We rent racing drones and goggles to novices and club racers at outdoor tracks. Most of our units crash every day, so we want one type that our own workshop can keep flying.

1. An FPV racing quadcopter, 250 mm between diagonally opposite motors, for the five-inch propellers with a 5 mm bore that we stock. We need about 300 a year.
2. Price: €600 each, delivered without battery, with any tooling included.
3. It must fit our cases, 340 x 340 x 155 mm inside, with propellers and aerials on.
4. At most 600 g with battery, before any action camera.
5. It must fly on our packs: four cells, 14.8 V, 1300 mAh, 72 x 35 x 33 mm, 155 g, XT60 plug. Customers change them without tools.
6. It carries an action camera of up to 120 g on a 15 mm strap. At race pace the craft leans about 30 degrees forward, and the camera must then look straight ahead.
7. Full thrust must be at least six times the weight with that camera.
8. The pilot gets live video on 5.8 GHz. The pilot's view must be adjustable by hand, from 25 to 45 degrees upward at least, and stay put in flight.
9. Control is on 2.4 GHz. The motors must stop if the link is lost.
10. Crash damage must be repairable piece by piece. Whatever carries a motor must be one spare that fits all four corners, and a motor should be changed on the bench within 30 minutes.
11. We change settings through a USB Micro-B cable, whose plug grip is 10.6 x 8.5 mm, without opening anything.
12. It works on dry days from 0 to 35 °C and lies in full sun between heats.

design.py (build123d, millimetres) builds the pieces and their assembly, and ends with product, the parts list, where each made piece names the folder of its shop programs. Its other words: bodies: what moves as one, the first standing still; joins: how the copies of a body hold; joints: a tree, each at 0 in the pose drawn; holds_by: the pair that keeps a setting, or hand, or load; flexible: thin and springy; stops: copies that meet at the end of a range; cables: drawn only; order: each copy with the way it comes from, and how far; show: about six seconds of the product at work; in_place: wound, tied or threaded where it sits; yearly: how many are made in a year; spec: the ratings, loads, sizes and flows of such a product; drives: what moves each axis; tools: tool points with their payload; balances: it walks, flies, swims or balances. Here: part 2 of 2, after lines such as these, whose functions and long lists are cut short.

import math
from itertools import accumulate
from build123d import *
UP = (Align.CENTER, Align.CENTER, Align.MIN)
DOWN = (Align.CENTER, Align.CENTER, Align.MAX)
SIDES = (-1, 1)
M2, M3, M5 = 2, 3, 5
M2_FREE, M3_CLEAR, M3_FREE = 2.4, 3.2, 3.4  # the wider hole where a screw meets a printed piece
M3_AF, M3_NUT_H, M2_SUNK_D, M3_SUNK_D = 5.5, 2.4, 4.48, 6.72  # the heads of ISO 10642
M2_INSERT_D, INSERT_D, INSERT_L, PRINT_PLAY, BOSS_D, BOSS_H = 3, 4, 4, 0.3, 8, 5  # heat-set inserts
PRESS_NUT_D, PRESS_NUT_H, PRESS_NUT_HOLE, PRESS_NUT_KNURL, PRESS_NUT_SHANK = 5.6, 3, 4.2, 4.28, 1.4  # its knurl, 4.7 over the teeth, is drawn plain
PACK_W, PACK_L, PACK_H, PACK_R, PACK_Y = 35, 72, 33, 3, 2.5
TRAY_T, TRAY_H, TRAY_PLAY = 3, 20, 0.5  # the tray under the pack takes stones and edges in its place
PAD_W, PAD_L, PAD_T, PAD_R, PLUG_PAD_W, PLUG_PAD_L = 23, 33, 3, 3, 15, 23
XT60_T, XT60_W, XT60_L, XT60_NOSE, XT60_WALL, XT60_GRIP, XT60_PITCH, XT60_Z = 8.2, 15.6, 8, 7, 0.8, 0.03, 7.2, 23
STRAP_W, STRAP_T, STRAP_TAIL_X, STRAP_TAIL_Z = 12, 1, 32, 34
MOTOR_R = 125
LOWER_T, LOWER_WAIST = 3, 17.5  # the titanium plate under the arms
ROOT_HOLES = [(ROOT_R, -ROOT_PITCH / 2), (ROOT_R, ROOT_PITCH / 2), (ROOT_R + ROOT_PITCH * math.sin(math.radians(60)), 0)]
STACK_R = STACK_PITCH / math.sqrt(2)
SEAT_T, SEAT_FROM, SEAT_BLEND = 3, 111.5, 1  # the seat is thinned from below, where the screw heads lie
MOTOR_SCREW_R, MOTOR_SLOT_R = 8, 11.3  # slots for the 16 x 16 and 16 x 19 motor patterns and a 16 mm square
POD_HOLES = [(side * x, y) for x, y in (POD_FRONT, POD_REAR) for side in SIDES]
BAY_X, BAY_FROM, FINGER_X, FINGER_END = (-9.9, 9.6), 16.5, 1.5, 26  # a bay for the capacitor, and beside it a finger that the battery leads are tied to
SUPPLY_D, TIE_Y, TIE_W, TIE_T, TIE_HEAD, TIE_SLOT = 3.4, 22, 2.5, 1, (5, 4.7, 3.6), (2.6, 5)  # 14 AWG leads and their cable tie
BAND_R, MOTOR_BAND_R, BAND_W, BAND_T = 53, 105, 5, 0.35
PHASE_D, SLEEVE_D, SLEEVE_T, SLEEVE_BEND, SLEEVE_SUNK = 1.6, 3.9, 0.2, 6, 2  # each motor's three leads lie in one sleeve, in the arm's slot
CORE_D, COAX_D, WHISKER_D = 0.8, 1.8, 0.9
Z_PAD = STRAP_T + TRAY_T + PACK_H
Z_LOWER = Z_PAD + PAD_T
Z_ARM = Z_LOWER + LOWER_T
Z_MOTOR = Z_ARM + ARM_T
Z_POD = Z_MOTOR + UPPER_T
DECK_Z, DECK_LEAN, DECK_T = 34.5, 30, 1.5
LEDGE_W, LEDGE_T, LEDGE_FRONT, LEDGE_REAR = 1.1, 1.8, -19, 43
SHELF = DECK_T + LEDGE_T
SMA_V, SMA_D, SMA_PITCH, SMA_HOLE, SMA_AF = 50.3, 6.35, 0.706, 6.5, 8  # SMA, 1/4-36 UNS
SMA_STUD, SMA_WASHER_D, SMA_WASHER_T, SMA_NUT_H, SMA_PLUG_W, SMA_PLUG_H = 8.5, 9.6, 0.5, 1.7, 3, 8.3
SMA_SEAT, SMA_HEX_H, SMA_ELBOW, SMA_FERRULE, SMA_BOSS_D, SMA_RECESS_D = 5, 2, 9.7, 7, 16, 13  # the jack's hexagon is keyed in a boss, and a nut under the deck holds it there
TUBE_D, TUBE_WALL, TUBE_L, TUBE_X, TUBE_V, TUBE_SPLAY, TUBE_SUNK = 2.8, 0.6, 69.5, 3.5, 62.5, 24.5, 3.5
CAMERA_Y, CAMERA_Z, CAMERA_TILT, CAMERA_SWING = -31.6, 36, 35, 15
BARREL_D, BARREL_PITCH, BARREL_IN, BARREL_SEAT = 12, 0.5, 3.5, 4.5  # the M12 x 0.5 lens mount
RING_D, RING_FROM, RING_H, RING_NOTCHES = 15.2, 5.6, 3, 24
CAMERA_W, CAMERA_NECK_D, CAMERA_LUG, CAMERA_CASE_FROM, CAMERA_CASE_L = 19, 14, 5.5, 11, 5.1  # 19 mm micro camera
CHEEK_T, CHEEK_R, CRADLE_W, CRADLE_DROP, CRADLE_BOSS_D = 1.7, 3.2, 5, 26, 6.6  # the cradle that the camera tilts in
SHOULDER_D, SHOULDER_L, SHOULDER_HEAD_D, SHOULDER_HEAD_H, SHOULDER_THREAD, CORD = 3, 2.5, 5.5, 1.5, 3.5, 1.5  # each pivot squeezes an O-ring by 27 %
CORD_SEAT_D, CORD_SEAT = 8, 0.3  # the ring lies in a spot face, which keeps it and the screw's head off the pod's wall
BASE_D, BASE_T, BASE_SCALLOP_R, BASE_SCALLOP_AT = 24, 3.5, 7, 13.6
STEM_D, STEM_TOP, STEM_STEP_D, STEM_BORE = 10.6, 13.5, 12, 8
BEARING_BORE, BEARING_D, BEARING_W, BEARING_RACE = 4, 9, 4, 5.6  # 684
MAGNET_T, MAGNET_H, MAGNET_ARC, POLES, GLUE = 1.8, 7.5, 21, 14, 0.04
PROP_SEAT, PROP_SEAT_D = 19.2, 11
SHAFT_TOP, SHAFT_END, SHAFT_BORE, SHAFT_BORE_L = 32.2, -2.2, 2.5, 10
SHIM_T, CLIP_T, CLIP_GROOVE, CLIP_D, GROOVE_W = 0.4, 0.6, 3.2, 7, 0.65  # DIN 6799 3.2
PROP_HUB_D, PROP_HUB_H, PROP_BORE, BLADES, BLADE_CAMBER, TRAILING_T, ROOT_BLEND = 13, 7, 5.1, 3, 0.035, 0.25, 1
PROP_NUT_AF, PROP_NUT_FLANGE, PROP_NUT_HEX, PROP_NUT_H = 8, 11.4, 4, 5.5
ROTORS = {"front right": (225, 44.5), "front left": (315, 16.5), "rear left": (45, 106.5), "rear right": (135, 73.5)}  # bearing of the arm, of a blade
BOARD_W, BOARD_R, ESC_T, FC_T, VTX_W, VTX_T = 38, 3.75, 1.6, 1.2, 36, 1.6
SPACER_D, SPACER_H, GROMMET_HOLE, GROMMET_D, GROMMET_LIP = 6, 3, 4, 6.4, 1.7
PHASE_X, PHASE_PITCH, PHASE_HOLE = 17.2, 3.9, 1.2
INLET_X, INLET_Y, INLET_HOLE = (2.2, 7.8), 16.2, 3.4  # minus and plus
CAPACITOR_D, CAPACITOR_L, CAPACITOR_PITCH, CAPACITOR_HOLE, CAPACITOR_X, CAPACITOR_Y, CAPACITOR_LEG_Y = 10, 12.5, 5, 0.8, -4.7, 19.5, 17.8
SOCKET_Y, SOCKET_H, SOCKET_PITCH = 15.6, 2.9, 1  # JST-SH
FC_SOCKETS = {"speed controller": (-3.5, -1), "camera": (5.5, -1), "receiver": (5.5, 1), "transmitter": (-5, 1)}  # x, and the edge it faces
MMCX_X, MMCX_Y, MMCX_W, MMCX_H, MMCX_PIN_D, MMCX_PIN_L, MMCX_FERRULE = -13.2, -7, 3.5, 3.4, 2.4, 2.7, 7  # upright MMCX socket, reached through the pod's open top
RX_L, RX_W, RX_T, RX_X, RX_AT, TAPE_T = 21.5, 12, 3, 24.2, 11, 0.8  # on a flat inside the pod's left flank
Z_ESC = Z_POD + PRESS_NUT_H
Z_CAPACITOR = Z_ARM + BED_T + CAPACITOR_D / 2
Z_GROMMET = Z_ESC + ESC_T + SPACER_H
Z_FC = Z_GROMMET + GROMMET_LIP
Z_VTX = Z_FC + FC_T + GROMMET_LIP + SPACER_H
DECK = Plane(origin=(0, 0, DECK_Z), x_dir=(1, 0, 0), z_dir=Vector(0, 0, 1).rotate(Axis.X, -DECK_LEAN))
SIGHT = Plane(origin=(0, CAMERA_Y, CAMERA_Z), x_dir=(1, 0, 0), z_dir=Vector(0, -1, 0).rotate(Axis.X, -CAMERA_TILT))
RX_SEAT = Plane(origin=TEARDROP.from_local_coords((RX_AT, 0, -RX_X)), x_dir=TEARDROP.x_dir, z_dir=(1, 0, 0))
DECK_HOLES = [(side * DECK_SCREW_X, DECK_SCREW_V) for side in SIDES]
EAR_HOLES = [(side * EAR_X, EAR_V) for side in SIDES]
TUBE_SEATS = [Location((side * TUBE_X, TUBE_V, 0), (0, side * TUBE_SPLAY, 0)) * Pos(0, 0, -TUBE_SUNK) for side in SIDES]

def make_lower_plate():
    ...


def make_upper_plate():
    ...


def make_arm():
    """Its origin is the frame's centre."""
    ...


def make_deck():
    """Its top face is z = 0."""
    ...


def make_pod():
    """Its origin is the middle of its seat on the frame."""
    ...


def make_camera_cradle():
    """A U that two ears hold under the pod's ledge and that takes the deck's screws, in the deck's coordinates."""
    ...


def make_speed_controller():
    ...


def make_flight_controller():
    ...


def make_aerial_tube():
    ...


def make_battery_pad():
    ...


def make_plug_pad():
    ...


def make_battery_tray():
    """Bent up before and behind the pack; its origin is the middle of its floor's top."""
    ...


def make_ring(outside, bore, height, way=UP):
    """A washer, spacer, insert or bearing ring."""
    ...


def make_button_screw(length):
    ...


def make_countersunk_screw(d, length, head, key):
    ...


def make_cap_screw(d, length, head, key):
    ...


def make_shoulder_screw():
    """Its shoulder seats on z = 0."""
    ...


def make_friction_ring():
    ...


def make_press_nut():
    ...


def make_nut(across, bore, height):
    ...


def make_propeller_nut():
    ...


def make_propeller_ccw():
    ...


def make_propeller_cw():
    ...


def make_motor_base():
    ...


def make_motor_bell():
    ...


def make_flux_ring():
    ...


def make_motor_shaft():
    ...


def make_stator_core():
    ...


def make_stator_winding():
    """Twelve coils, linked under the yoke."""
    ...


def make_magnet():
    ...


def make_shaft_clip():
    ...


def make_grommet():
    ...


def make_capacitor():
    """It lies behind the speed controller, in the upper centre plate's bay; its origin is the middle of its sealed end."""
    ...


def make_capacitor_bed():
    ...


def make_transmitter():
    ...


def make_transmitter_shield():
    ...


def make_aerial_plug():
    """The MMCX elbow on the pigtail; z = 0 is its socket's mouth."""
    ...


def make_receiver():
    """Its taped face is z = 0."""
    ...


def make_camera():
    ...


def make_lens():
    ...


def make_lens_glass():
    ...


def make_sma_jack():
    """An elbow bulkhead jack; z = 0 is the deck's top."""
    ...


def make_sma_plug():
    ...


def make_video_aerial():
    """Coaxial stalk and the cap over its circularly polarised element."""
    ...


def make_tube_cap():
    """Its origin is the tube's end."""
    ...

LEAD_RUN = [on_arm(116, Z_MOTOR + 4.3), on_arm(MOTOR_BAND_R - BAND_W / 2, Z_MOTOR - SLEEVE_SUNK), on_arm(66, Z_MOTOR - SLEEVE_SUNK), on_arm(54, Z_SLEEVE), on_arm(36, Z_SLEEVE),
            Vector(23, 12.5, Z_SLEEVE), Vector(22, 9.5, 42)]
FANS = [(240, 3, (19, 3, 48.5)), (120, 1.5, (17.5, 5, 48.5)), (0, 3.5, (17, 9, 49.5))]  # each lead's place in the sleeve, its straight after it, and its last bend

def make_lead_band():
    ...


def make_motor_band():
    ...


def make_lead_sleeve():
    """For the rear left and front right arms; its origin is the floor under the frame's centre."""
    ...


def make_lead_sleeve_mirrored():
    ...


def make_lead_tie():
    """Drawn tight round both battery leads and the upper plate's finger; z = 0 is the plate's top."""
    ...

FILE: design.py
def make_battery():
    with BuildPart() as pack:
        Box(PACK_W, PACK_L, PACK_H, align=UP)
        fillet(pack.edges(), PACK_R)
    return pack.part


def xt60_face(inset=0.0):
    """As on every XT60, the square end (up) is plus and the chamfered end minus."""
    x, z, key = XT60_T / 2 - inset, XT60_W / 2 - inset, 2.4
    with BuildSketch(Plane.XZ, mode=Mode.PRIVATE) as face:
        Polygon((x, z), (-x, z), (-x, key - z), (key - x, -z), (x - key, -z), (x, key - z), align=None)
    return face.sketch


def make_battery_plug():
    """The XT60 on the speed controller's leads, with its shroud toward -y."""
    with BuildPart() as plug:
        extrude(xt60_face(), XT60_L, both=True)
        with Locations((0, -XT60_L, 0)):
            add(extrude(xt60_face(XT60_WALL), XT60_NOSE, dir=(0, 1, 0), mode=Mode.PRIVATE), mode=Mode.SUBTRACT)
    return plug.part


def make_battery_socket():
    """The XT60 on the pack's leads."""
    with BuildPart() as socket:
        extrude(xt60_face(), XT60_L, dir=(0, -1, 0))
        extrude(xt60_face(XT60_WALL - XT60_GRIP / 2), XT60_NOSE, dir=(0, 1, 0))
    return socket.part


def make_battery_strap():
    """Round the lower plate, the pack and its tray, then over the plug on its pad, with its free end standing off."""
    left, waist = PACK_W / 2, LOWER_WAIST + 0.8
    seat, plug = left + STRAP_T, left + STRAP_T + PAD_T + XT60_T
    pack = [(left, Z_PAD - PACK_R), (waist, Z_LOWER), (waist, Z_ARM), (-waist, Z_ARM), (-waist, Z_LOWER), (-left, Z_PAD - PACK_R), (-left, STRAP_T), (left, STRAP_T)]
    flap = [(seat, TRAY_T + 2 * STRAP_T), (plug, XT60_Z - XT60_W / 2), (plug, XT60_Z + XT60_W / 2), (seat, Z_PAD)]
    with BuildPart() as strap:
        with BuildSketch(Plane.XZ):
            for corners in (pack, flap):
                add(offset(Polygon(*corners, align=None, mode=Mode.PRIVATE), STRAP_T, mode=Mode.PRIVATE))
            with BuildLine():
                TangentArc((plug + STRAP_T, XT60_Z - XT60_W / 2 + 1), (STRAP_TAIL_X, STRAP_TAIL_Z), tangent=(0, 1))
            trace(line_width=STRAP_T)
            for corners in (pack, flap):
                Polygon(*corners, align=None, mode=Mode.SUBTRACT)
        extrude(amount=STRAP_W / 2, both=True)
    return strap.part


# Places
AT_POD = Pos(0, 0, Z_POD)
AT_DECK = AT_POD * DECK.location
AT_CAMERA = AT_POD * SIGHT.location
AT_SMA = AT_DECK * Pos(0, SMA_V)
AT_RX = AT_POD * RX_SEAT.location
AT_MMCX = Pos(MMCX_X, MMCX_Y, Z_VTX + VTX_T + MMCX_H)
AT_XT60 = Pos((PACK_W + XT60_T) / 2 + STRAP_T + PAD_T, XT60_L / 2, XT60_Z)
ARMS = [Rot(0, 0, arm) for arm, _ in ROTORS.values()]
MOTORS = [arm * Pos(MOTOR_R, 0, Z_MOTOR) for arm in ARMS]
BELLS = [Pos(motor.position) * Rot(0, 0, blade) for motor, (_, blade) in zip(MOTORS, ROTORS.values())]
STACK = [arm * Pos(STACK_R, 0) for arm in ARMS]
POD_SCREWS = [Pos(*hole) for hole in POD_HOLES]
DECK_SCREWS = [AT_DECK * Pos(*hole) for hole in DECK_HOLES]
EAR_SCREWS = [AT_DECK * Pos(*hole, -DECK_T) for hole in EAR_HOLES]
PIVOTS = [AT_CAMERA * Location((side * CAMERA_W / 2, 0, 0), (0, side * 90, 0)) for side in SIDES]
BEARING_SEATS = (0, STEM_TOP - BEARING_W)
FLIP = Rot(180, 0, 0)

if __name__ == "__main__":
    arm, tube, tube_cap = make_arm(), make_aerial_tube(), make_tube_cap()
    band, motor_band, sleeve, sleeve_mirrored = make_lead_band(), make_motor_band(), make_lead_sleeve(), make_lead_sleeve_mirrored()
    base, core, winding, bell, flux_ring, magnet, shaft = make_motor_base(), make_stator_core(), make_stator_winding(), make_motor_bell(), make_flux_ring(), make_magnet(), make_motor_shaft()
    outer_ring, inner_ring = make_ring(BEARING_D, BEARING_RACE + 0.4, BEARING_W), make_ring(BEARING_RACE, BEARING_BORE, BEARING_W)
    shim, clip, propeller_nut = make_ring(BEARING_RACE, BEARING_BORE + 0.05, SHIM_T), make_shaft_clip(), make_propeller_nut()
    propeller_ccw, propeller_cw = make_propeller_ccw(), make_propeller_cw()
    screw_6, screw_10, screw_30 = make_button_screw(6), make_button_screw(10), make_countersunk_screw(M3, 30, M3_SUNK_D, 2)
    ear_screw, ear_insert, sma_nut = make_countersunk_screw(M2, 6, M2_SUNK_D, 1.3), make_ring(M2_INSERT_D, M2, INSERT_L, DOWN), make_nut(SMA_AF, SMA_D, SMA_NUT_H)
    deck_screw, camera_screw, friction_ring, press_nut = make_cap_screw(M3, 8, 5.5, 2.5), make_shoulder_screw(), make_friction_ring(), make_press_nut()
    nut, insert, spacer, grommet = make_nut(M3_AF, M3, M3_NUT_H), make_ring(INSERT_D, M3, INSERT_L, DOWN), make_ring(SPACER_D, M3_CLEAR, SPACER_H), make_grommet()
    assembly = Compound(children=[
        Pos(0, 0, Z_LOWER) * make_lower_plate(),  # Lower plate-1
        Pos(0, 0, Z_MOTOR) * make_upper_plate(),  # Upper plate-1
        *[at * Pos(0, 0, Z_ARM) * arm for at in ARMS],  # Arm
        *[at * Pos(r, t, Z_POD) * screw_10 for at in ARMS for r, t in ROOT_HOLES],  # Root screw
        *[at * Pos(BAND_R, 0, Z_ARM) * band for at in ARMS],  # Lead band
        *[at * Pos(MOTOR_BAND_R, 0, Z_ARM) * motor_band for at in ARMS],  # Motor band
        *[Rot(0, 0, turn) * sleeve for turn in (180, 0)],  # Lead sleeve
        *[Rot(0, 0, turn) * sleeve_mirrored for turn in (180, 0)],  # Lead sleeve mirrored
        *[at * base for at in MOTORS],  # Motor base
        *[at * Rot(0, 0, 45 + 90 * k) * Pos(MOTOR_SCREW_R, 0, -SEAT_T) * FLIP * screw_6 for at in MOTORS for k in range(4)],  # Motor screw
        *[at * core for at in MOTORS],  # Stator core
        *[at * winding for at in MOTORS],  # Stator winding
        *[at * Pos(0, 0, z) * outer_ring for at in MOTORS for z in BEARING_SEATS],  # Bearing outer ring
        *[at * Pos(0, 0, z) * inner_ring for at in MOTORS for z in BEARING_SEATS],  # Bearing inner ring
        *[at * shaft for at in BELLS],  # Motor shaft
        *[at * bell for at in BELLS],  # Motor bell
        *[at * flux_ring for at in BELLS],  # Flux ring
        *[at * Rot(0, 0, 360 * k / POLES) * magnet for at in BELLS for k in range(POLES)],  # Magnet
        *[at * Pos(0, 0, -SHIM_T) * shim for at in MOTORS],  # Shaft shim
        *[at * Pos(0, 0, -SHIM_T - CLIP_T) * clip for at in MOTORS],  # Shaft clip
        *[at * Pos(0, 0, PROP_SEAT) * propeller_ccw for at in BELLS[0::2]],  # Propeller CCW
        *[at * Pos(0, 0, PROP_SEAT) * propeller_cw for at in BELLS[1::2]],  # Propeller CW
        *[at * Pos(0, 0, PROP_SEAT + PROP_HUB_H) * propeller_nut for at in BELLS],  # Propeller nut
        *[at * Pos(0, 0, Z_LOWER) * FLIP * screw_30 for at in STACK],  # Stack screw
        *[at * Pos(0, 0, Z_POD) * press_nut for at in STACK],  # Press nut
        Pos(0, 0, Z_ESC) * make_speed_controller(),  # Speed controller-1
        Pos(CAPACITOR_X, CAPACITOR_Y, Z_CAPACITOR) * make_capacitor(),  # Capacitor-1
        Pos(CAPACITOR_X, CAPACITOR_Y + CAPACITOR_L / 2, Z_ARM) * make_capacitor_bed(),  # Capacitor bed-1
        Pos(FINGER_X + SUPPLY_D, TIE_Y, Z_POD) * make_lead_tie(),  # Lead tie-1
        *[at * Pos(0, 0, z - SPACER_H) * spacer for z in (Z_GROMMET, Z_VTX) for at in STACK],  # Spacer
        *[at * Pos(0, 0, Z_GROMMET) * grommet for at in STACK],  # Grommet
        Pos(0, 0, Z_FC) * make_flight_controller(),  # Flight controller-1
        Pos(0, 0, Z_VTX) * make_transmitter(),  # Video transmitter-1
        Pos(0, 0, Z_VTX) * make_transmitter_shield(),  # Transmitter shield-1
        AT_MMCX * make_aerial_plug(),  # Aerial plug-1
        *[at * Pos(0, 0, Z_VTX + VTX_T) * nut for at in STACK],  # Stack nut
        AT_POD * make_pod(),  # Pod-1
        *[at * Pos(0, 0, Z_POD) * FLIP * insert for at in POD_SCREWS],  # Insert
        *[at * Pos(0, 0, -SHELF) * insert for at in DECK_SCREWS],  # Insert
        *[at * Pos(0, 0, Z_MOTOR) * FLIP * screw_6 for at in POD_SCREWS],  # Pod screw
        AT_DECK * make_deck(),  # Deck-1
        *[at * deck_screw for at in DECK_SCREWS],  # Deck screw
        AT_RX * make_receiver(),  # Receiver-1
        AT_DECK * make_camera_cradle(),  # Camera cradle-1
        *[at * Pos(0, 0, -LEDGE_T) * ear_insert for at in EAR_SCREWS],  # Cradle insert
        *[at * ear_screw for at in EAR_SCREWS],  # Cradle screw
        AT_CAMERA * make_camera(),  # Camera-1
        AT_CAMERA * make_lens(),  # Lens-1
        AT_CAMERA * make_lens_glass(),  # Lens glass-1
        *[at * Pos(0, 0, (CHEEK_T - CORD_SEAT + SHOULDER_L) / 2) * friction_ring for at in PIVOTS],  # Friction ring
        *[at * camera_screw for at in PIVOTS],  # Camera screw
        AT_SMA * make_sma_jack(),  # SMA jack-1
        AT_SMA * make_ring(SMA_WASHER_D, SMA_HOLE, SMA_WASHER_T),  # SMA washer-1
        *[AT_SMA * Pos(0, 0, w) * sma_nut for w in (SMA_WASHER_T, -DECK_T - SMA_NUT_H)],  # SMA nut
        AT_SMA * make_sma_plug(),  # SMA plug-1
        AT_SMA * make_video_aerial(),  # Video aerial-1
        *[AT_DECK * at * tube for at in TUBE_SEATS],  # Aerial tube
        *[AT_DECK * at * Pos(0, 0, TUBE_L) * tube_cap for at in TUBE_SEATS],  # Tube cap
        Pos(0, 0, Z_PAD) * make_battery_pad(),  # Battery pad-1
        Pos(PACK_W / 2 + STRAP_T, 0, XT60_Z) * Rot(0, 90, 0) * make_plug_pad(),  # Plug pad-1
        Pos(0, PACK_Y, STRAP_T + TRAY_T) * make_battery(),  # Battery-1
        Pos(0, PACK_Y, STRAP_T + TRAY_T) * make_battery_tray(),  # Battery tray-1
        AT_XT60 * make_battery_plug(),  # Battery plug-1
        AT_XT60 * Pos(0, -XT60_L) * make_battery_socket(),  # Battery socket-1
        Pos(0, 0, 0) * make_battery_strap(),  # Battery strap-1
    ])


def copies(piece, count, first=1):
    return [f"{piece}-{k}" for k in range(first, first + count)]


def course(corners, radius, across=(0, 0, 1)):
    """Cross-sections, without twist, along straights that arcs of the radius join."""
    corners = [Vector(corner) for corner in corners]
    legs = [(b - a).normalized() for a, b in zip(corners, corners[1:])]
    sections = [Plane(corners[0], Vector(across) - legs[0] * legs[0].dot(Vector(across)), legs[0])]
    for corner, before, after in zip(corners[1:], legs, legs[1:]):
        bend, hinge, side = before.get_angle(after), Axis((0, 0, 0), before.cross(after)), sections[-1].x_dir
        spoke = before.cross(hinge.direction) * radius
        centre = corner - before * radius * math.tan(math.radians(bend / 2)) - spoke
        sections += [Plane(centre + spoke.rotate(hinge, turn), side.rotate(hinge, turn), before.rotate(hinge, turn)) for turn in (0, bend / 2, bend)]
    return [*sections, Plane(corners[-1], sections[-1].x_dir, legs[-1])]


def lead(d, colour, sections, tilting=0):
    """A cable through the cross-sections, so many of which move with the camera."""
    return {"d": d, "finish": colour + " rubber",
            "through": [["camera" if k < tilting else "frame", [round(v, 2) for v in at.origin], [round(v, 3) for v in at.z_dir]] for k, at in enumerate(sections)]}


def beside(section, away, angle):
    """The section of a core that lies off the middle one."""
    return Plane(section.origin + section.x_dir.rotate(Axis((0, 0, 0), section.z_dir), angle) * away, section.x_dir, section.z_dir)


def loom(colours, corners, radius, across, tilting=0):
    """Cores side by side at the pitch of their plugs, twisted evenly to lie along x in the last one.
    They count from pin 1, which is at -x in a front socket and at +x in a rear one; across is the way they count in the first plug."""
    sections = course(corners, radius, across)
    run = [0, *accumulate((b.origin - a.origin).length for a, b in zip(sections, sections[1:]))]
    twist = (sections[-1].x_dir.get_signed_angle(Vector(1, 0, 0), sections[-1].z_dir) + 90) % 180 - 90
    return [lead(CORE_D, colour, [beside(at, (k - (len(colours) - 1) / 2) * SOCKET_PITCH, twist * far / run[-1]) for at, far in zip(sections, run)], tilting)
            for k, colour in enumerate(colours)]


def seen(at, *points):
    return [(at * Pos(p)).position for p in points]


def motor_leads(sx, sy):
    """Three 20 AWG phases in their sleeve; from its end they fan out through the upper plate's window to the speed controller."""
    sleeved, leads = course(LEAD_RUN, SLEEVE_BEND), []
    for k, (angle, straight, bend) in enumerate(FANS):
        sections = [beside(at, PHASE_D / math.sqrt(3), angle) for at in sleeved]
        end = sections[-1]
        sections += course([end.origin, end.origin + end.z_dir * straight, bend, (PHASE_X, (k + 0.5) * PHASE_PITCH, Z_ESC)], 3 * PHASE_D + 0.1)[1:]
        flip = lambda v: Vector(sx * v.X, sy * v.Y, v.Z)
        leads.append(lead(PHASE_D, "black", [Plane(flip(at.origin), z_dir=flip(at.z_dir)) for at in sections]))
    return leads


def supply_lead(colour, k, *bends):
    """From its pad under the speed controller, through the tie, and round the pack's corner to the XT60; the first and last bend are given by their y."""
    x, z = FINGER_X + (k + 0.5) * SUPPLY_D, Z_POD + SUPPLY_D / 2
    pin = AT_XT60.position + (0, XT60_L, (k - 0.5) * XT60_PITCH)
    return lead(SUPPLY_D, colour, course([(x, INLET_Y + 2, z), (x, bends[0], z), *bends[1:-1], (pin.X, bends[-1], pin.Z), pin], 3 * SUPPLY_D + 0.1))


def whisker(side, seat):
    """A receiver aerial: along the left flank, past the SMA jack and up its tube."""
    start = seen(AT_RX, *[(RX_L / 2 + far, -side * 2, -TAPE_T - RX_T / 2) for far in (0, 8)])
    tail = seen(AT_DECK, (16, 35, -7.5 - side), (6 - side / 2, SMA_V + 3, -9.5 - side))
    return lead(WHISKER_D, "grey", course([*start, *tail, *seen(AT_DECK * seat, (0, side * 1.2, -9), (0, 0, 0), (0, 0, TUBE_L - 2))], 4 * WHISKER_D))


def socket(name, out=0.0, z=Z_FC + FC_T):
    x, edge = FC_SOCKETS[name]
    return (x, edge * (SOCKET_Y + 2.4 + out), z + SOCKET_H / 2)


def link(colours, name, z):
    """A short loom from the flight controller's socket to the like one on the board whose top is z."""
    return loom(colours, [socket(name), socket(name, 4.5), socket(name, 4.5, z), socket(name, 0, z)], 2.8, (-FC_SOCKETS[name][1], 0, 0))


def rotor_parts(k):
    return [*(f"{piece}-{k + 1}" for piece in ("Motor bell", "Motor shaft", "Flux ring", "Shaft shim", "Shaft clip")),
            *copies("Bearing inner ring", 2, 2 * k + 1), *copies("Magnet", POLES, POLES * k + 1)]


def motor_parts(k):
    return [*(f"{piece}-{k + 1}" for piece in ("Motor base", "Stator core", "Stator winding")), *copies("Bearing outer ring", 2, 2 * k + 1), *rotor_parts(k)]


def thread(male, d, pitch, start, end):
    return {"male": male, "d": d, "pitch": pitch, "from": list(start), "to": list(end)}


def spin(turns):
    """Neighbouring rotors turn against each other."""
    return {name: turns * 360 * (-1) ** k for k, name in enumerate(ROTORS)}


ABOVE, BELOW = [0, 0, 1], [0, 0, -1]
DECK_UP, DECK_DOWN = list(DECK.z_dir), list(-DECK.z_dir)
PROPELLERS = ["Propeller CCW-1", "Propeller CW-1", "Propeller CCW-2", "Propeller CW-2"]
CARBON = "phenolic laminate"
ARM_ALLOY = "aluminium 7075-T6"
PRINTED = "ASA"
MOTOR = "brushless racing motor 2207, 2450 KV, 16.8 V 40 A, hollow M5 shaft, balanced"
CAMERA = "FPV micro camera 19 mm, 5 V 0.6 W, with M12 lens"
TRANSMITTER = "video transmitter 5.8 GHz 200 mW, 16.8 V 2 W, 30.5 mm stack"
AERIAL = "5.8 GHz circularly polarised aerial with SMA plug"

product = {
    "name": "Juno 250 FPV racing quadcopter",
    "yearly": 300,
    "pieces": {
        "Lower plate": {"folder": "lower_plate", "material": "titanium grade 2", "finish": "titanium"},
        "Upper plate": {"folder": "upper_plate", "material": CARBON, "finish": "#232325 plastic"},
        "Arm": {"folder": "arm", "material": ARM_ALLOY, "finish": "black anodised"},
        "Deck": {"folder": "deck", "material": CARBON, "finish": "#38383a plastic"},
        "Pod": {"folder": "pod", "material": PRINTED, "finish": "#2a2a2c plastic"},
        "Camera cradle": {"folder": "camera_cradle", "material": PRINTED, "finish": "#2a2a2c plastic"},
        "Speed controller": {"folder": "speed_controller", "material": "FR4", "finish": "black plastic"},
        "Flight controller": {"folder": "flight_controller", "material": "FR4", "finish": "black plastic"},
        "Aerial tube": {"folder": "aerial_tube", "material": "PA6", "finish": "black plastic"},
        "Battery pad": {"folder": "battery_pad", "material": "rubber EPDM", "finish": "black rubber"},
        "Plug pad": {"folder": "plug_pad", "material": "rubber EPDM", "finish": "black rubber"},
        "Battery tray": {"folder": "battery_tray", "material": "PC", "finish": "black plastic"},
        "Motor base": {"bought": MOTOR, "material": "aluminium", "finish": "black anodised", "grams": 3.4,
                       "threads": [thread(False, M3, 0.5, *seen(Rot(0, 0, 45 + 90 * k), (MOTOR_SCREW_R, 0, 0), (MOTOR_SCREW_R, 0, BASE_T))) for k in range(4)]},
        "Stator core": {"bought": MOTOR, "material": "silicon steel", "finish": "dark grey paint", "grams": 7.8},
        "Stator winding": {"bought": MOTOR, "material": "copper", "finish": "copper", "grams": 5},
        "Motor bell": {"bought": MOTOR, "material": "aluminium", "finish": "black anodised", "grams": 2.4},
        "Flux ring": {"bought": MOTOR, "material": "steel", "finish": "nickel", "grams": 4.4},
        "Magnet": {"bought": MOTOR, "material": "neodymium", "finish": "nickel", "grams": 0.44},
        "Motor shaft": {"bought": MOTOR, "material": "titanium", "finish": "stainless steel", "grams": 2.1, "threads": [thread(True, M5, 0.8, (0, 0, SHAFT_TOP), (0, 0, PROP_SEAT))]},
        "Bearing outer ring": {"bought": MOTOR, "material": "steel", "finish": "stainless steel", "grams": 0.6},
        "Bearing inner ring": {"bought": MOTOR, "material": "steel", "finish": "stainless steel", "grams": 0.2},
        "Shaft shim": {"bought": MOTOR, "material": "brass", "finish": "brass", "grams": 0.04},
        "Shaft clip": {"bought": MOTOR, "material": "spring steel", "finish": "blackened steel", "grams": 0.1},
        "Propeller CCW": {"bought": "three-blade propeller 5 x 4.4 inch, anticlockwise, 5 mm bore", "material": "PC", "finish": "clear", "grams": 4.2},
        "Propeller CW": {"bought": "three-blade propeller 5 x 4.4 inch, clockwise, 5 mm bore", "material": "PC", "finish": "clear", "grams": 4.2},
        "Propeller nut": {"bought": "flanged nylon-insert lock nut M5, aluminium", "material": "aluminium", "finish": "black anodised", "grams": 0.6,
                          "threads": [thread(False, M5, 0.8, (0, 0, 0), (0, 0, PROP_NUT_H))]},
        # Every screw has a locking patch on its thread, which its standard name leaves out
        "Root screw": {"bought": "ISO7380 M3x10", "finish": "stainless steel"},
        "Motor screw": {"bought": "ISO7380 M3x6", "finish": "stainless steel"},
        "Stack screw": {"bought": "ISO10642 M3x30", "finish": "stainless steel"},
        "Pod screw": {"bought": "ISO7380 M3x6", "finish": "stainless steel"},
        "Deck screw": {"bought": "ISO4762 M3x8", "finish": "stainless steel"},
        "Cradle screw": {"bought": "ISO10642 M2x6", "finish": "blackened steel"},
        "Camera screw": {"bought": "pan-head shoulder screw 3 x 2.5, M2", "material": "stainless steel", "finish": "stainless steel", "grams": 0.4,
                         "threads": [thread(True, M2, 0.4, (0, 0, 0), (0, 0, -SHOULDER_THREAD))]},
        "Friction ring": {"bought": "O-ring 3 x 1.5, NBR, 70 Shore A", "material": "rubber NBR", "finish": "black rubber", "grams": 0.03},
        "Press nut": {"bought": "knurled broaching nut M3 x 3 for laminate, 4.2 mm hole", "material": "steel", "finish": "zinc steel", "grams": 0.5,
                      "threads": [thread(False, M3, 0.5, (0, 0, PRESS_NUT_H), (0, 0, -PRESS_NUT_SHANK))]},
        "Stack nut": {"bought": "nylon hexagon nut M3", "material": "pa6", "finish": "black plastic", "grams": 0.05, "threads": [thread(False, M3, 0.5, (0, 0, 0), (0, 0, M3_NUT_H))]},
        "Insert": {"bought": "INSERT M3x4"},
        "Cradle insert": {"bought": "INSERT M2x4"},
        "Spacer": {"bought": "round spacer M3 x 3, bore 3.2, outside 6, nylon", "material": "pa6", "finish": "black plastic", "grams": 0.07},
        "Grommet": {"bought": "anti-vibration grommet M3 for a 4 mm hole", "material": "silicone", "finish": "blue rubber", "grams": 0.1},
        "Capacitor": {"bought": "low-ESR electrolytic capacitor 470 uF 25 V, 10 x 12.5", "material": "aluminium", "finish": "black plastic", "grams": 1.6},
        "Capacitor bed": {"bought": "neutral-cure silicone adhesive", "material": "silicone", "finish": "black rubber", "grams": 0.1},
        "Video transmitter": {"bought": TRANSMITTER, "material": "FR4", "finish": "black plastic", "grams": 6},
        "Transmitter shield": {"bought": TRANSMITTER, "material": "tinned steel", "finish": "black paint", "grams": 2},
        "Receiver": {"bought": "radio receiver 2.4 GHz SBUS, 5 V 0.2 W, on foam tape", "material": "FR4", "finish": "black plastic", "grams": 1.6},
        "Camera": {"bought": CAMERA, "material": "ABS", "finish": "black plastic", "grams": 5.5,
                   "threads": [thread(False, M2, 0.4, (side * CAMERA_W / 2, 0, 0), (side * (CAMERA_W / 2 - 4), 0, 0)) for side in SIDES]
                   + [thread(False, BARREL_D, BARREL_PITCH, (0, 0, RING_FROM), (0, 0, RING_FROM - BARREL_SEAT))]},
        "Lens": {"bought": CAMERA, "material": "aluminium", "finish": "black anodised", "grams": 3.5, "threads": [thread(True, BARREL_D, BARREL_PITCH, (0, 0, RING_FROM - BARREL_IN), (0, 0, RING_FROM))]},
        "Lens glass": {"bought": CAMERA, "material": "glass", "finish": "#0a0a10 plastic", "grams": 0.6},
        "Aerial plug": {"bought": "MMCX elbow plug for RG178", "material": "brass", "finish": "gold", "grams": 0.5},
        "SMA jack": {"bought": "SMA elbow bulkhead jack, long thread, on a coaxial pigtail", "material": "brass", "finish": "gold", "grams": 3,
                     "threads": [thread(True, SMA_D, SMA_PITCH, (0, 0, SMA_STUD), (0, 0, 0.5 - SMA_SEAT))]},
        "SMA washer": {"bought": "lock washer 1/4 inch for SMA", "material": "brass", "finish": "nickel", "grams": 0.15},
        "SMA nut": {"bought": "panel nut 1/4-36 for SMA", "material": "brass", "finish": "nickel", "grams": 0.3,
                    "threads": [thread(False, SMA_D, SMA_PITCH, (0, 0, 0), (0, 0, SMA_NUT_H))]},
        "SMA plug": {"bought": AERIAL, "material": "brass", "finish": "nickel", "grams": 2,
                     "threads": [thread(False, SMA_D, SMA_PITCH, (0, 0, SMA_PLUG_W), (0, 0, SMA_STUD))]},
        "Video aerial": {"bought": AERIAL, "material": "ABS", "finish": "black plastic", "grams": 9},
        "Tube cap": {"bought": "vinyl end cap for 2.8 mm aerial tube", "material": "rubber", "finish": "black rubber", "grams": 0.12},
        "Lead band": {"bought": "PVC harness tape 5 mm", "material": "PVC", "finish": "black plastic", "grams": 0.1, "flexible": True},
        "Motor band": {"bought": "PVC harness tape 5 mm", "material": "PVC", "finish": "black plastic", "grams": 0.1, "flexible": True},
        "Lead sleeve": {"bought": "heat-shrink sleeve 4.8 mm", "material": "PE", "finish": "black plastic", "grams": 0.25, "flexible": True},
        "Lead sleeve mirrored": {"bought": "heat-shrink sleeve 4.8 mm", "material": "PE", "finish": "black plastic", "grams": 0.25, "flexible": True},
        "Lead tie": {"bought": "cable tie 2.5 x 100, nylon, 80 N", "material": "pa66", "finish": "black plastic", "grams": 0.15, "flexible": True},
        # A racing pack has no protection board. It is charged off the craft through its balance lead, which isn't drawn
        "Battery": {"bought": "lithium polymer battery pack 4S 14.8 V 1300 mAh 95C, 190C burst", "material": "lithium polymer", "finish": "#303236 plastic", "grams": 155},
        "Battery plug": {"bought": "XT60 male plug 60 A", "material": "nylon", "finish": "yellow plastic", "grams": 3.4},
        "Battery socket": {"bought": "XT60 female plug 60 A", "material": "nylon", "finish": "yellow plastic", "grams": 3.4},
        "Battery strap": {"bought": "hook-and-loop battery strap 12 x 250", "material": "fabric", "finish": "black fabric", "grams": 2.5, "flexible": True},
    },
    "bodies": {
        "frame": ["Lower plate-1"],
        **{f"{name} rotor": [*rotor_parts(k), PROPELLERS[k], f"Propeller nut-{k + 1}"] for k, name in enumerate(ROTORS)},
        "camera": ["Camera-1", "Lens-1", "Lens glass-1", *copies("Camera screw", 2), *copies("Friction ring", 2)],
    },
    "joins": [
        *[[band, arm, "tie"] for piece in ("Lead band", "Motor band") for band, arm in zip(copies(piece, 4), copies("Arm", 4))],  # adhesive tape wound on
        *[[bush, "Pod-1", "press"] for bush in copies("Insert", 4)],  # heat-set
        *[[bush, "Camera cradle-1", "press"] for bush in copies("Insert", 2, 5) + copies("Cradle insert", 2)],
        *[[tube, "Pod-1", "glue"] for tube in copies("Aerial tube", 2)],
        *[[cap, tube, "press"] for cap, tube in zip(copies("Tube cap", 2), copies("Aerial tube", 2))],
        *[[nut, "Upper plate-1", "press"] for nut in copies("Press nut", 4)],
        ["Capacitor-1", "Speed controller-1", "solder"], ["Capacitor-1", "Capacitor bed-1", "glue"], ["Capacitor bed-1", "Lower plate-1", "glue"],
        ["Aerial plug-1", "Video transmitter-1", "press"],  # its spring ring clicks in
        ["Receiver-1", "Pod-1", "glue"], ["Battery pad-1", "Lower plate-1", "glue"], ["Plug pad-1", "Battery plug-1", "glue"],  # double-sided tape
        ["Battery socket-1", "Battery plug-1", "press"],  # its sprung contacts hold it, and a hand pulls it apart
        *[["Battery strap-1", held, "tie"] for held in ("Lower plate-1", "Battery-1", "Battery tray-1", "Battery plug-1")],  # closed by hook and loop, and taped to the tray
    ],
    "joints": [
        *[{"name": name, "type": "hinge", "on": "frame", "moves": f"{name} rotor", "at": list(motor.position), "axis": ABOVE} for name, motor in zip(ROTORS, MOTORS)],
        {"name": "camera tilt", "type": "hinge", "on": "frame", "moves": "camera", "at": list(AT_CAMERA.position), "axis": [-1, 0, 0], "range": [-CAMERA_SWING, CAMERA_SWING],
         "holds_by": ["Friction ring-1", "Camera cradle-1"]},
    ],
    "stops": [{"joint": "camera tilt", "at": side * CAMERA_SWING, "between": [part, "Pod-1"]} for side, part in zip(SIDES, ("Camera-1", "Lens-1"))],
    # 2450 rpm a volt is 3.9 mN m an ampere: 0.11 N m at 30 A and 0.15 at 40 A, which gives about 12 N of thrust; 28,000 rpm in fast flight
    "drives": [{"joint": name, "by": [f"Stator core-{k + 1}", f"Magnet-{POLES * k + 1}"], "rated": 0.11, "peak": 0.15, "speed": 168000} for k, name in enumerate(ROTORS)],
    "tools": [{"on": "Deck-1", "at": list(AT_DECK.position), "payload_kg": 0.12}],
    "balances": True,
    # Rails: VBAT, 14.8 V from the pack (123 A, 247 A in bursts) through the XT60 (the only isolator) and 14 AWG leads, about 25 A over a race and 4 x 40 A for seconds;
    # 10 V for the gates, on the speed controller; 5 V 2 A from the flight controller's converter; 3.3 V on each board. USB feeds only the flight controller's 3.3 V.
    # As is usual on racers there is no fuse: the flight controller reads the pack's voltage and the shunt, allows full current for 3 s, holds its mean over 10 s to the XT60's 60 A,
    # and warns the pilot on screen and by the beeper before it backs off the throttle at 13.2 V.
    # Motors: each on its own three-phase bridge of the speed controller, 30 A and 40 A peak, by three soldered 20 AWG leads; the bridge brakes it and reads its place from back-EMF.
    # Flight controller: VBAT, ground, four DShot lines and the current signal by the seven-way ribbon; gyroscope, battery divider, on-screen display and beeper are on the board.
    # Camera: 5 V, ground and video. Receiver: 5 V, ground and SBUS; disarming or a lost link stops the motors. Transmitter: VBAT, ground, video and control; coax to the SMA jack.
    # The camera's and the receiver's looms and the coax each lie in a loop over the stack, long enough for the pod to be held 50 mm above its seat
    "cables": [
        *[phase for sx in SIDES for sy in SIDES for phase in motor_leads(sx, sy)],
        supply_lead("black", 0, 31, (7.5, 37, 45.5), (23, 37, 35), 32.5),
        supply_lead("red", 1, 28.5, (10.5, 37, 47.5), (24.5, 35, 38), 20.5),
        *[lead(SUPPLY_D, colour, course([*seen(AT_XT60, (0, -2 * XT60_L, z), (0, -2 * XT60_L - 9, z)), (PACK_W / 2, -26, XT60_Z + z)], 3 * SUPPLY_D + 0.1))
          for colour, z in (("red", XT60_PITCH / 2), ("black", -XT60_PITCH / 2))],
        *link(["red", "black", *["white"] * 4, "yellow"], "speed controller", Z_ESC + ESC_T),
        *link(["red", "black", "yellow", "green"], "transmitter", Z_VTX + VTX_T),
        *loom(["red", "black", "yellow"], [*seen(AT_CAMERA, *[(3, 5, -CAMERA_CASE_FROM - CAMERA_CASE_L - far) for far in (0, 4)]), (3, 3, 78), (14, 3, 78), (14, -29, 78),
                                           socket("camera", 11), socket("camera")], 4, (-1, 0, 0), tilting=4),
        *loom(["red", "black", "white"], [*seen(AT_RX, *[(-RX_L / 2 - far, 0, -TAPE_T - RX_T / 2) for far in (0, 9)]), (12, -18, 75), (-8, -9, 75), (-8, 6, 75), (7, 11, 74),
                                          (5.5, 22.5, 69), socket("receiver", 4.5), socket("receiver")], 3.5, -RX_SEAT.y_dir),
        lead(COAX_D, "brown", course([*seen(AT_MMCX, (MMCX_FERRULE, 0, MMCX_W / 2), (25, 0, MMCX_W / 2)), (12, 5, 71.5), (1, 9, 71), (0.5, 19, 69.5),
                                      *seen(AT_SMA, *[(0, -SMA_FERRULE - far, -SMA_ELBOW) for far in (7, 0)])], 3 * COAX_D + 0.1)),
        *[whisker(side, seat) for side, seat in zip(SIDES, TUBE_SEATS)],
    ],
    "order": [
        {"put": ["Lower plate-1"]},
        {"put": copies("Arm", 4), "from": ABOVE, "travel": 15},

        {"group": "top", "steps": [{"put": ["Upper plate-1"]}, {"put": copies("Press nut", 4), "from": ABOVE, "travel": 8}]},
        {"put": ["@top"], "from": ABOVE, "travel": 15},
        {"put": copies("Root screw", 12), "from": ABOVE, "travel": 15},
        {"put": copies("Stack screw", 4), "from": BELOW, "travel": 35},
        *[{"put": motor_parts(k), "from": ABOVE, "travel": 20} for k in range(4)],
        {"put": copies("Motor screw", 16), "from": BELOW, "travel": 15},
        {"put": copies("Lead sleeve", 2) + copies("Lead sleeve mirrored", 2), "in_place": "threaded"},
        {"put": copies("Lead band", 4) + copies("Motor band", 4), "in_place": "wound"},
        {"group": "power", "steps": [{"put": ["Speed controller-1"]}, {"put": ["Capacitor-1"], "from": BELOW, "travel": 10}]},
        {"put": ["Capacitor bed-1"], "from": ABOVE, "travel": 15},
        {"put": ["@power"], "from": ABOVE, "travel": 35},
        {"group": "inlet", "steps": [{"put": ["Battery plug-1"]}, {"put": ["Plug pad-1"], "from": [-1, 0, 0], "travel": 8}]},
        {"put": ["@inlet"], "from": BELOW, "travel": 20},  # its leads are already soldered to the speed controller
        {"put": ["Lead tie-1"], "in_place": "tied"},
        {"put": copies("Spacer", 4), "from": ABOVE, "travel": 20},
        {"group": "control", "steps": [{"put": ["Flight controller-1"]}, {"put": copies("Grommet", 4), "from": ABOVE, "travel": 8}]},
        {"put": ["@control"], "from": ABOVE, "travel": 20},
        {"put": copies("Spacer", 4, 5), "from": ABOVE, "travel": 15},
        {"put": ["Video transmitter-1", "Transmitter shield-1"], "from": ABOVE, "travel": 15},
        {"put": copies("Stack nut", 4), "from": ABOVE, "travel": 10},
        {"group": "fairing", "steps": [
            {"put": ["Pod-1"]},
            {"put": copies("Insert", 4), "from": BELOW, "travel": 20},
            {"put": ["Receiver-1"], "path": [[-12, 0, 0], [0, 0, -40]]},  # its whiskers are fed up through the funnels from the open belly, and the tubes go over them
            *[{"put": [f"{piece}-{k + 1}"], "from": list(Plane(AT_DECK * seat).z_dir), "travel": 15} for k, seat in enumerate(TUBE_SEATS) for piece in ("Aerial tube", "Tube cap")],
            {"put": ["SMA jack-1"], "from": DECK_DOWN, "travel": 40},
            {"put": ["SMA nut-2"], "from": DECK_UP, "travel": 15},
            {"group": "eye", "steps": [
                {"put": ["Camera cradle-1"]},
                {"put": copies("Insert", 2, 5) + copies("Cradle insert", 2), "from": DECK_UP, "travel": 8},
                {"put": ["Camera-1", "Lens-1", "Lens glass-1"], "from": list(-SIGHT.z_dir), "travel": 35},
                *[{"put": [f"{piece}-{k + 1}"], "from": [side, 0, 0], "travel": 10} for k, side in enumerate(SIDES) for piece in ("Friction ring", "Camera screw")]]},
            {"put": ["@eye"], "path": [list(-37 * SIGHT.z_dir), [0, 0, -50]]},
            {"put": copies("Cradle screw", 2), "from": DECK_UP, "travel": 12}]},
        {"put": ["@fairing"], "from": ABOVE, "travel": 50},  # camera and receiver are plugged in at the flight controller's bare edges before it is lowered
        {"put": copies("Pod screw", 4), "from": BELOW, "travel": 20},
        {"put": ["Aerial plug-1"], "from": ABOVE, "travel": 30},
        {"put": ["Deck-1"], "from": DECK_UP, "travel": 15},
        {"put": copies("Deck screw", 2), "from": DECK_UP, "travel": 15},
        {"put": ["SMA washer-1"], "from": DECK_UP, "travel": 12},
        {"put": ["SMA nut-1"], "from": DECK_UP, "travel": 12},
        {"put": ["SMA plug-1", "Video aerial-1"], "from": DECK_UP, "travel": 15},
        {"put": PROPELLERS, "from": ABOVE, "travel": 20},
        {"put": copies("Propeller nut", 4), "from": ABOVE, "travel": 12},
        {"put": ["Battery pad-1"], "from": BELOW, "travel": 15},
        {"put": ["Battery-1"], "from": BELOW, "travel": 20},
        {"put": ["Battery tray-1"], "from": BELOW, "travel": 30},
        {"put": ["Battery socket-1"], "from": [0, -1, 0], "travel": 15},
        {"put": ["Battery strap-1"], "in_place": "wound"},
    ],
    "show": [
        {"move": {"camera tilt": -CAMERA_SWING}, "seconds": 0.6},
        {"move": {"camera tilt": CAMERA_SWING}, "seconds": 0.9},
        {"move": {"camera tilt": 0, **spin(1)}, "seconds": 1.5},
        {"move": spin(9), "seconds": 3.5, "steady": True},
    ],
    "spec": {
        "grams": 540,
        "volts": 14.8,
        "loads": [{"on": f"Motor base-{k + 1}", "newtons": 14, "way": ABOVE, "at": list(motor.position)} for k, motor in enumerate(MOTORS)],  # full thrust
    },
}
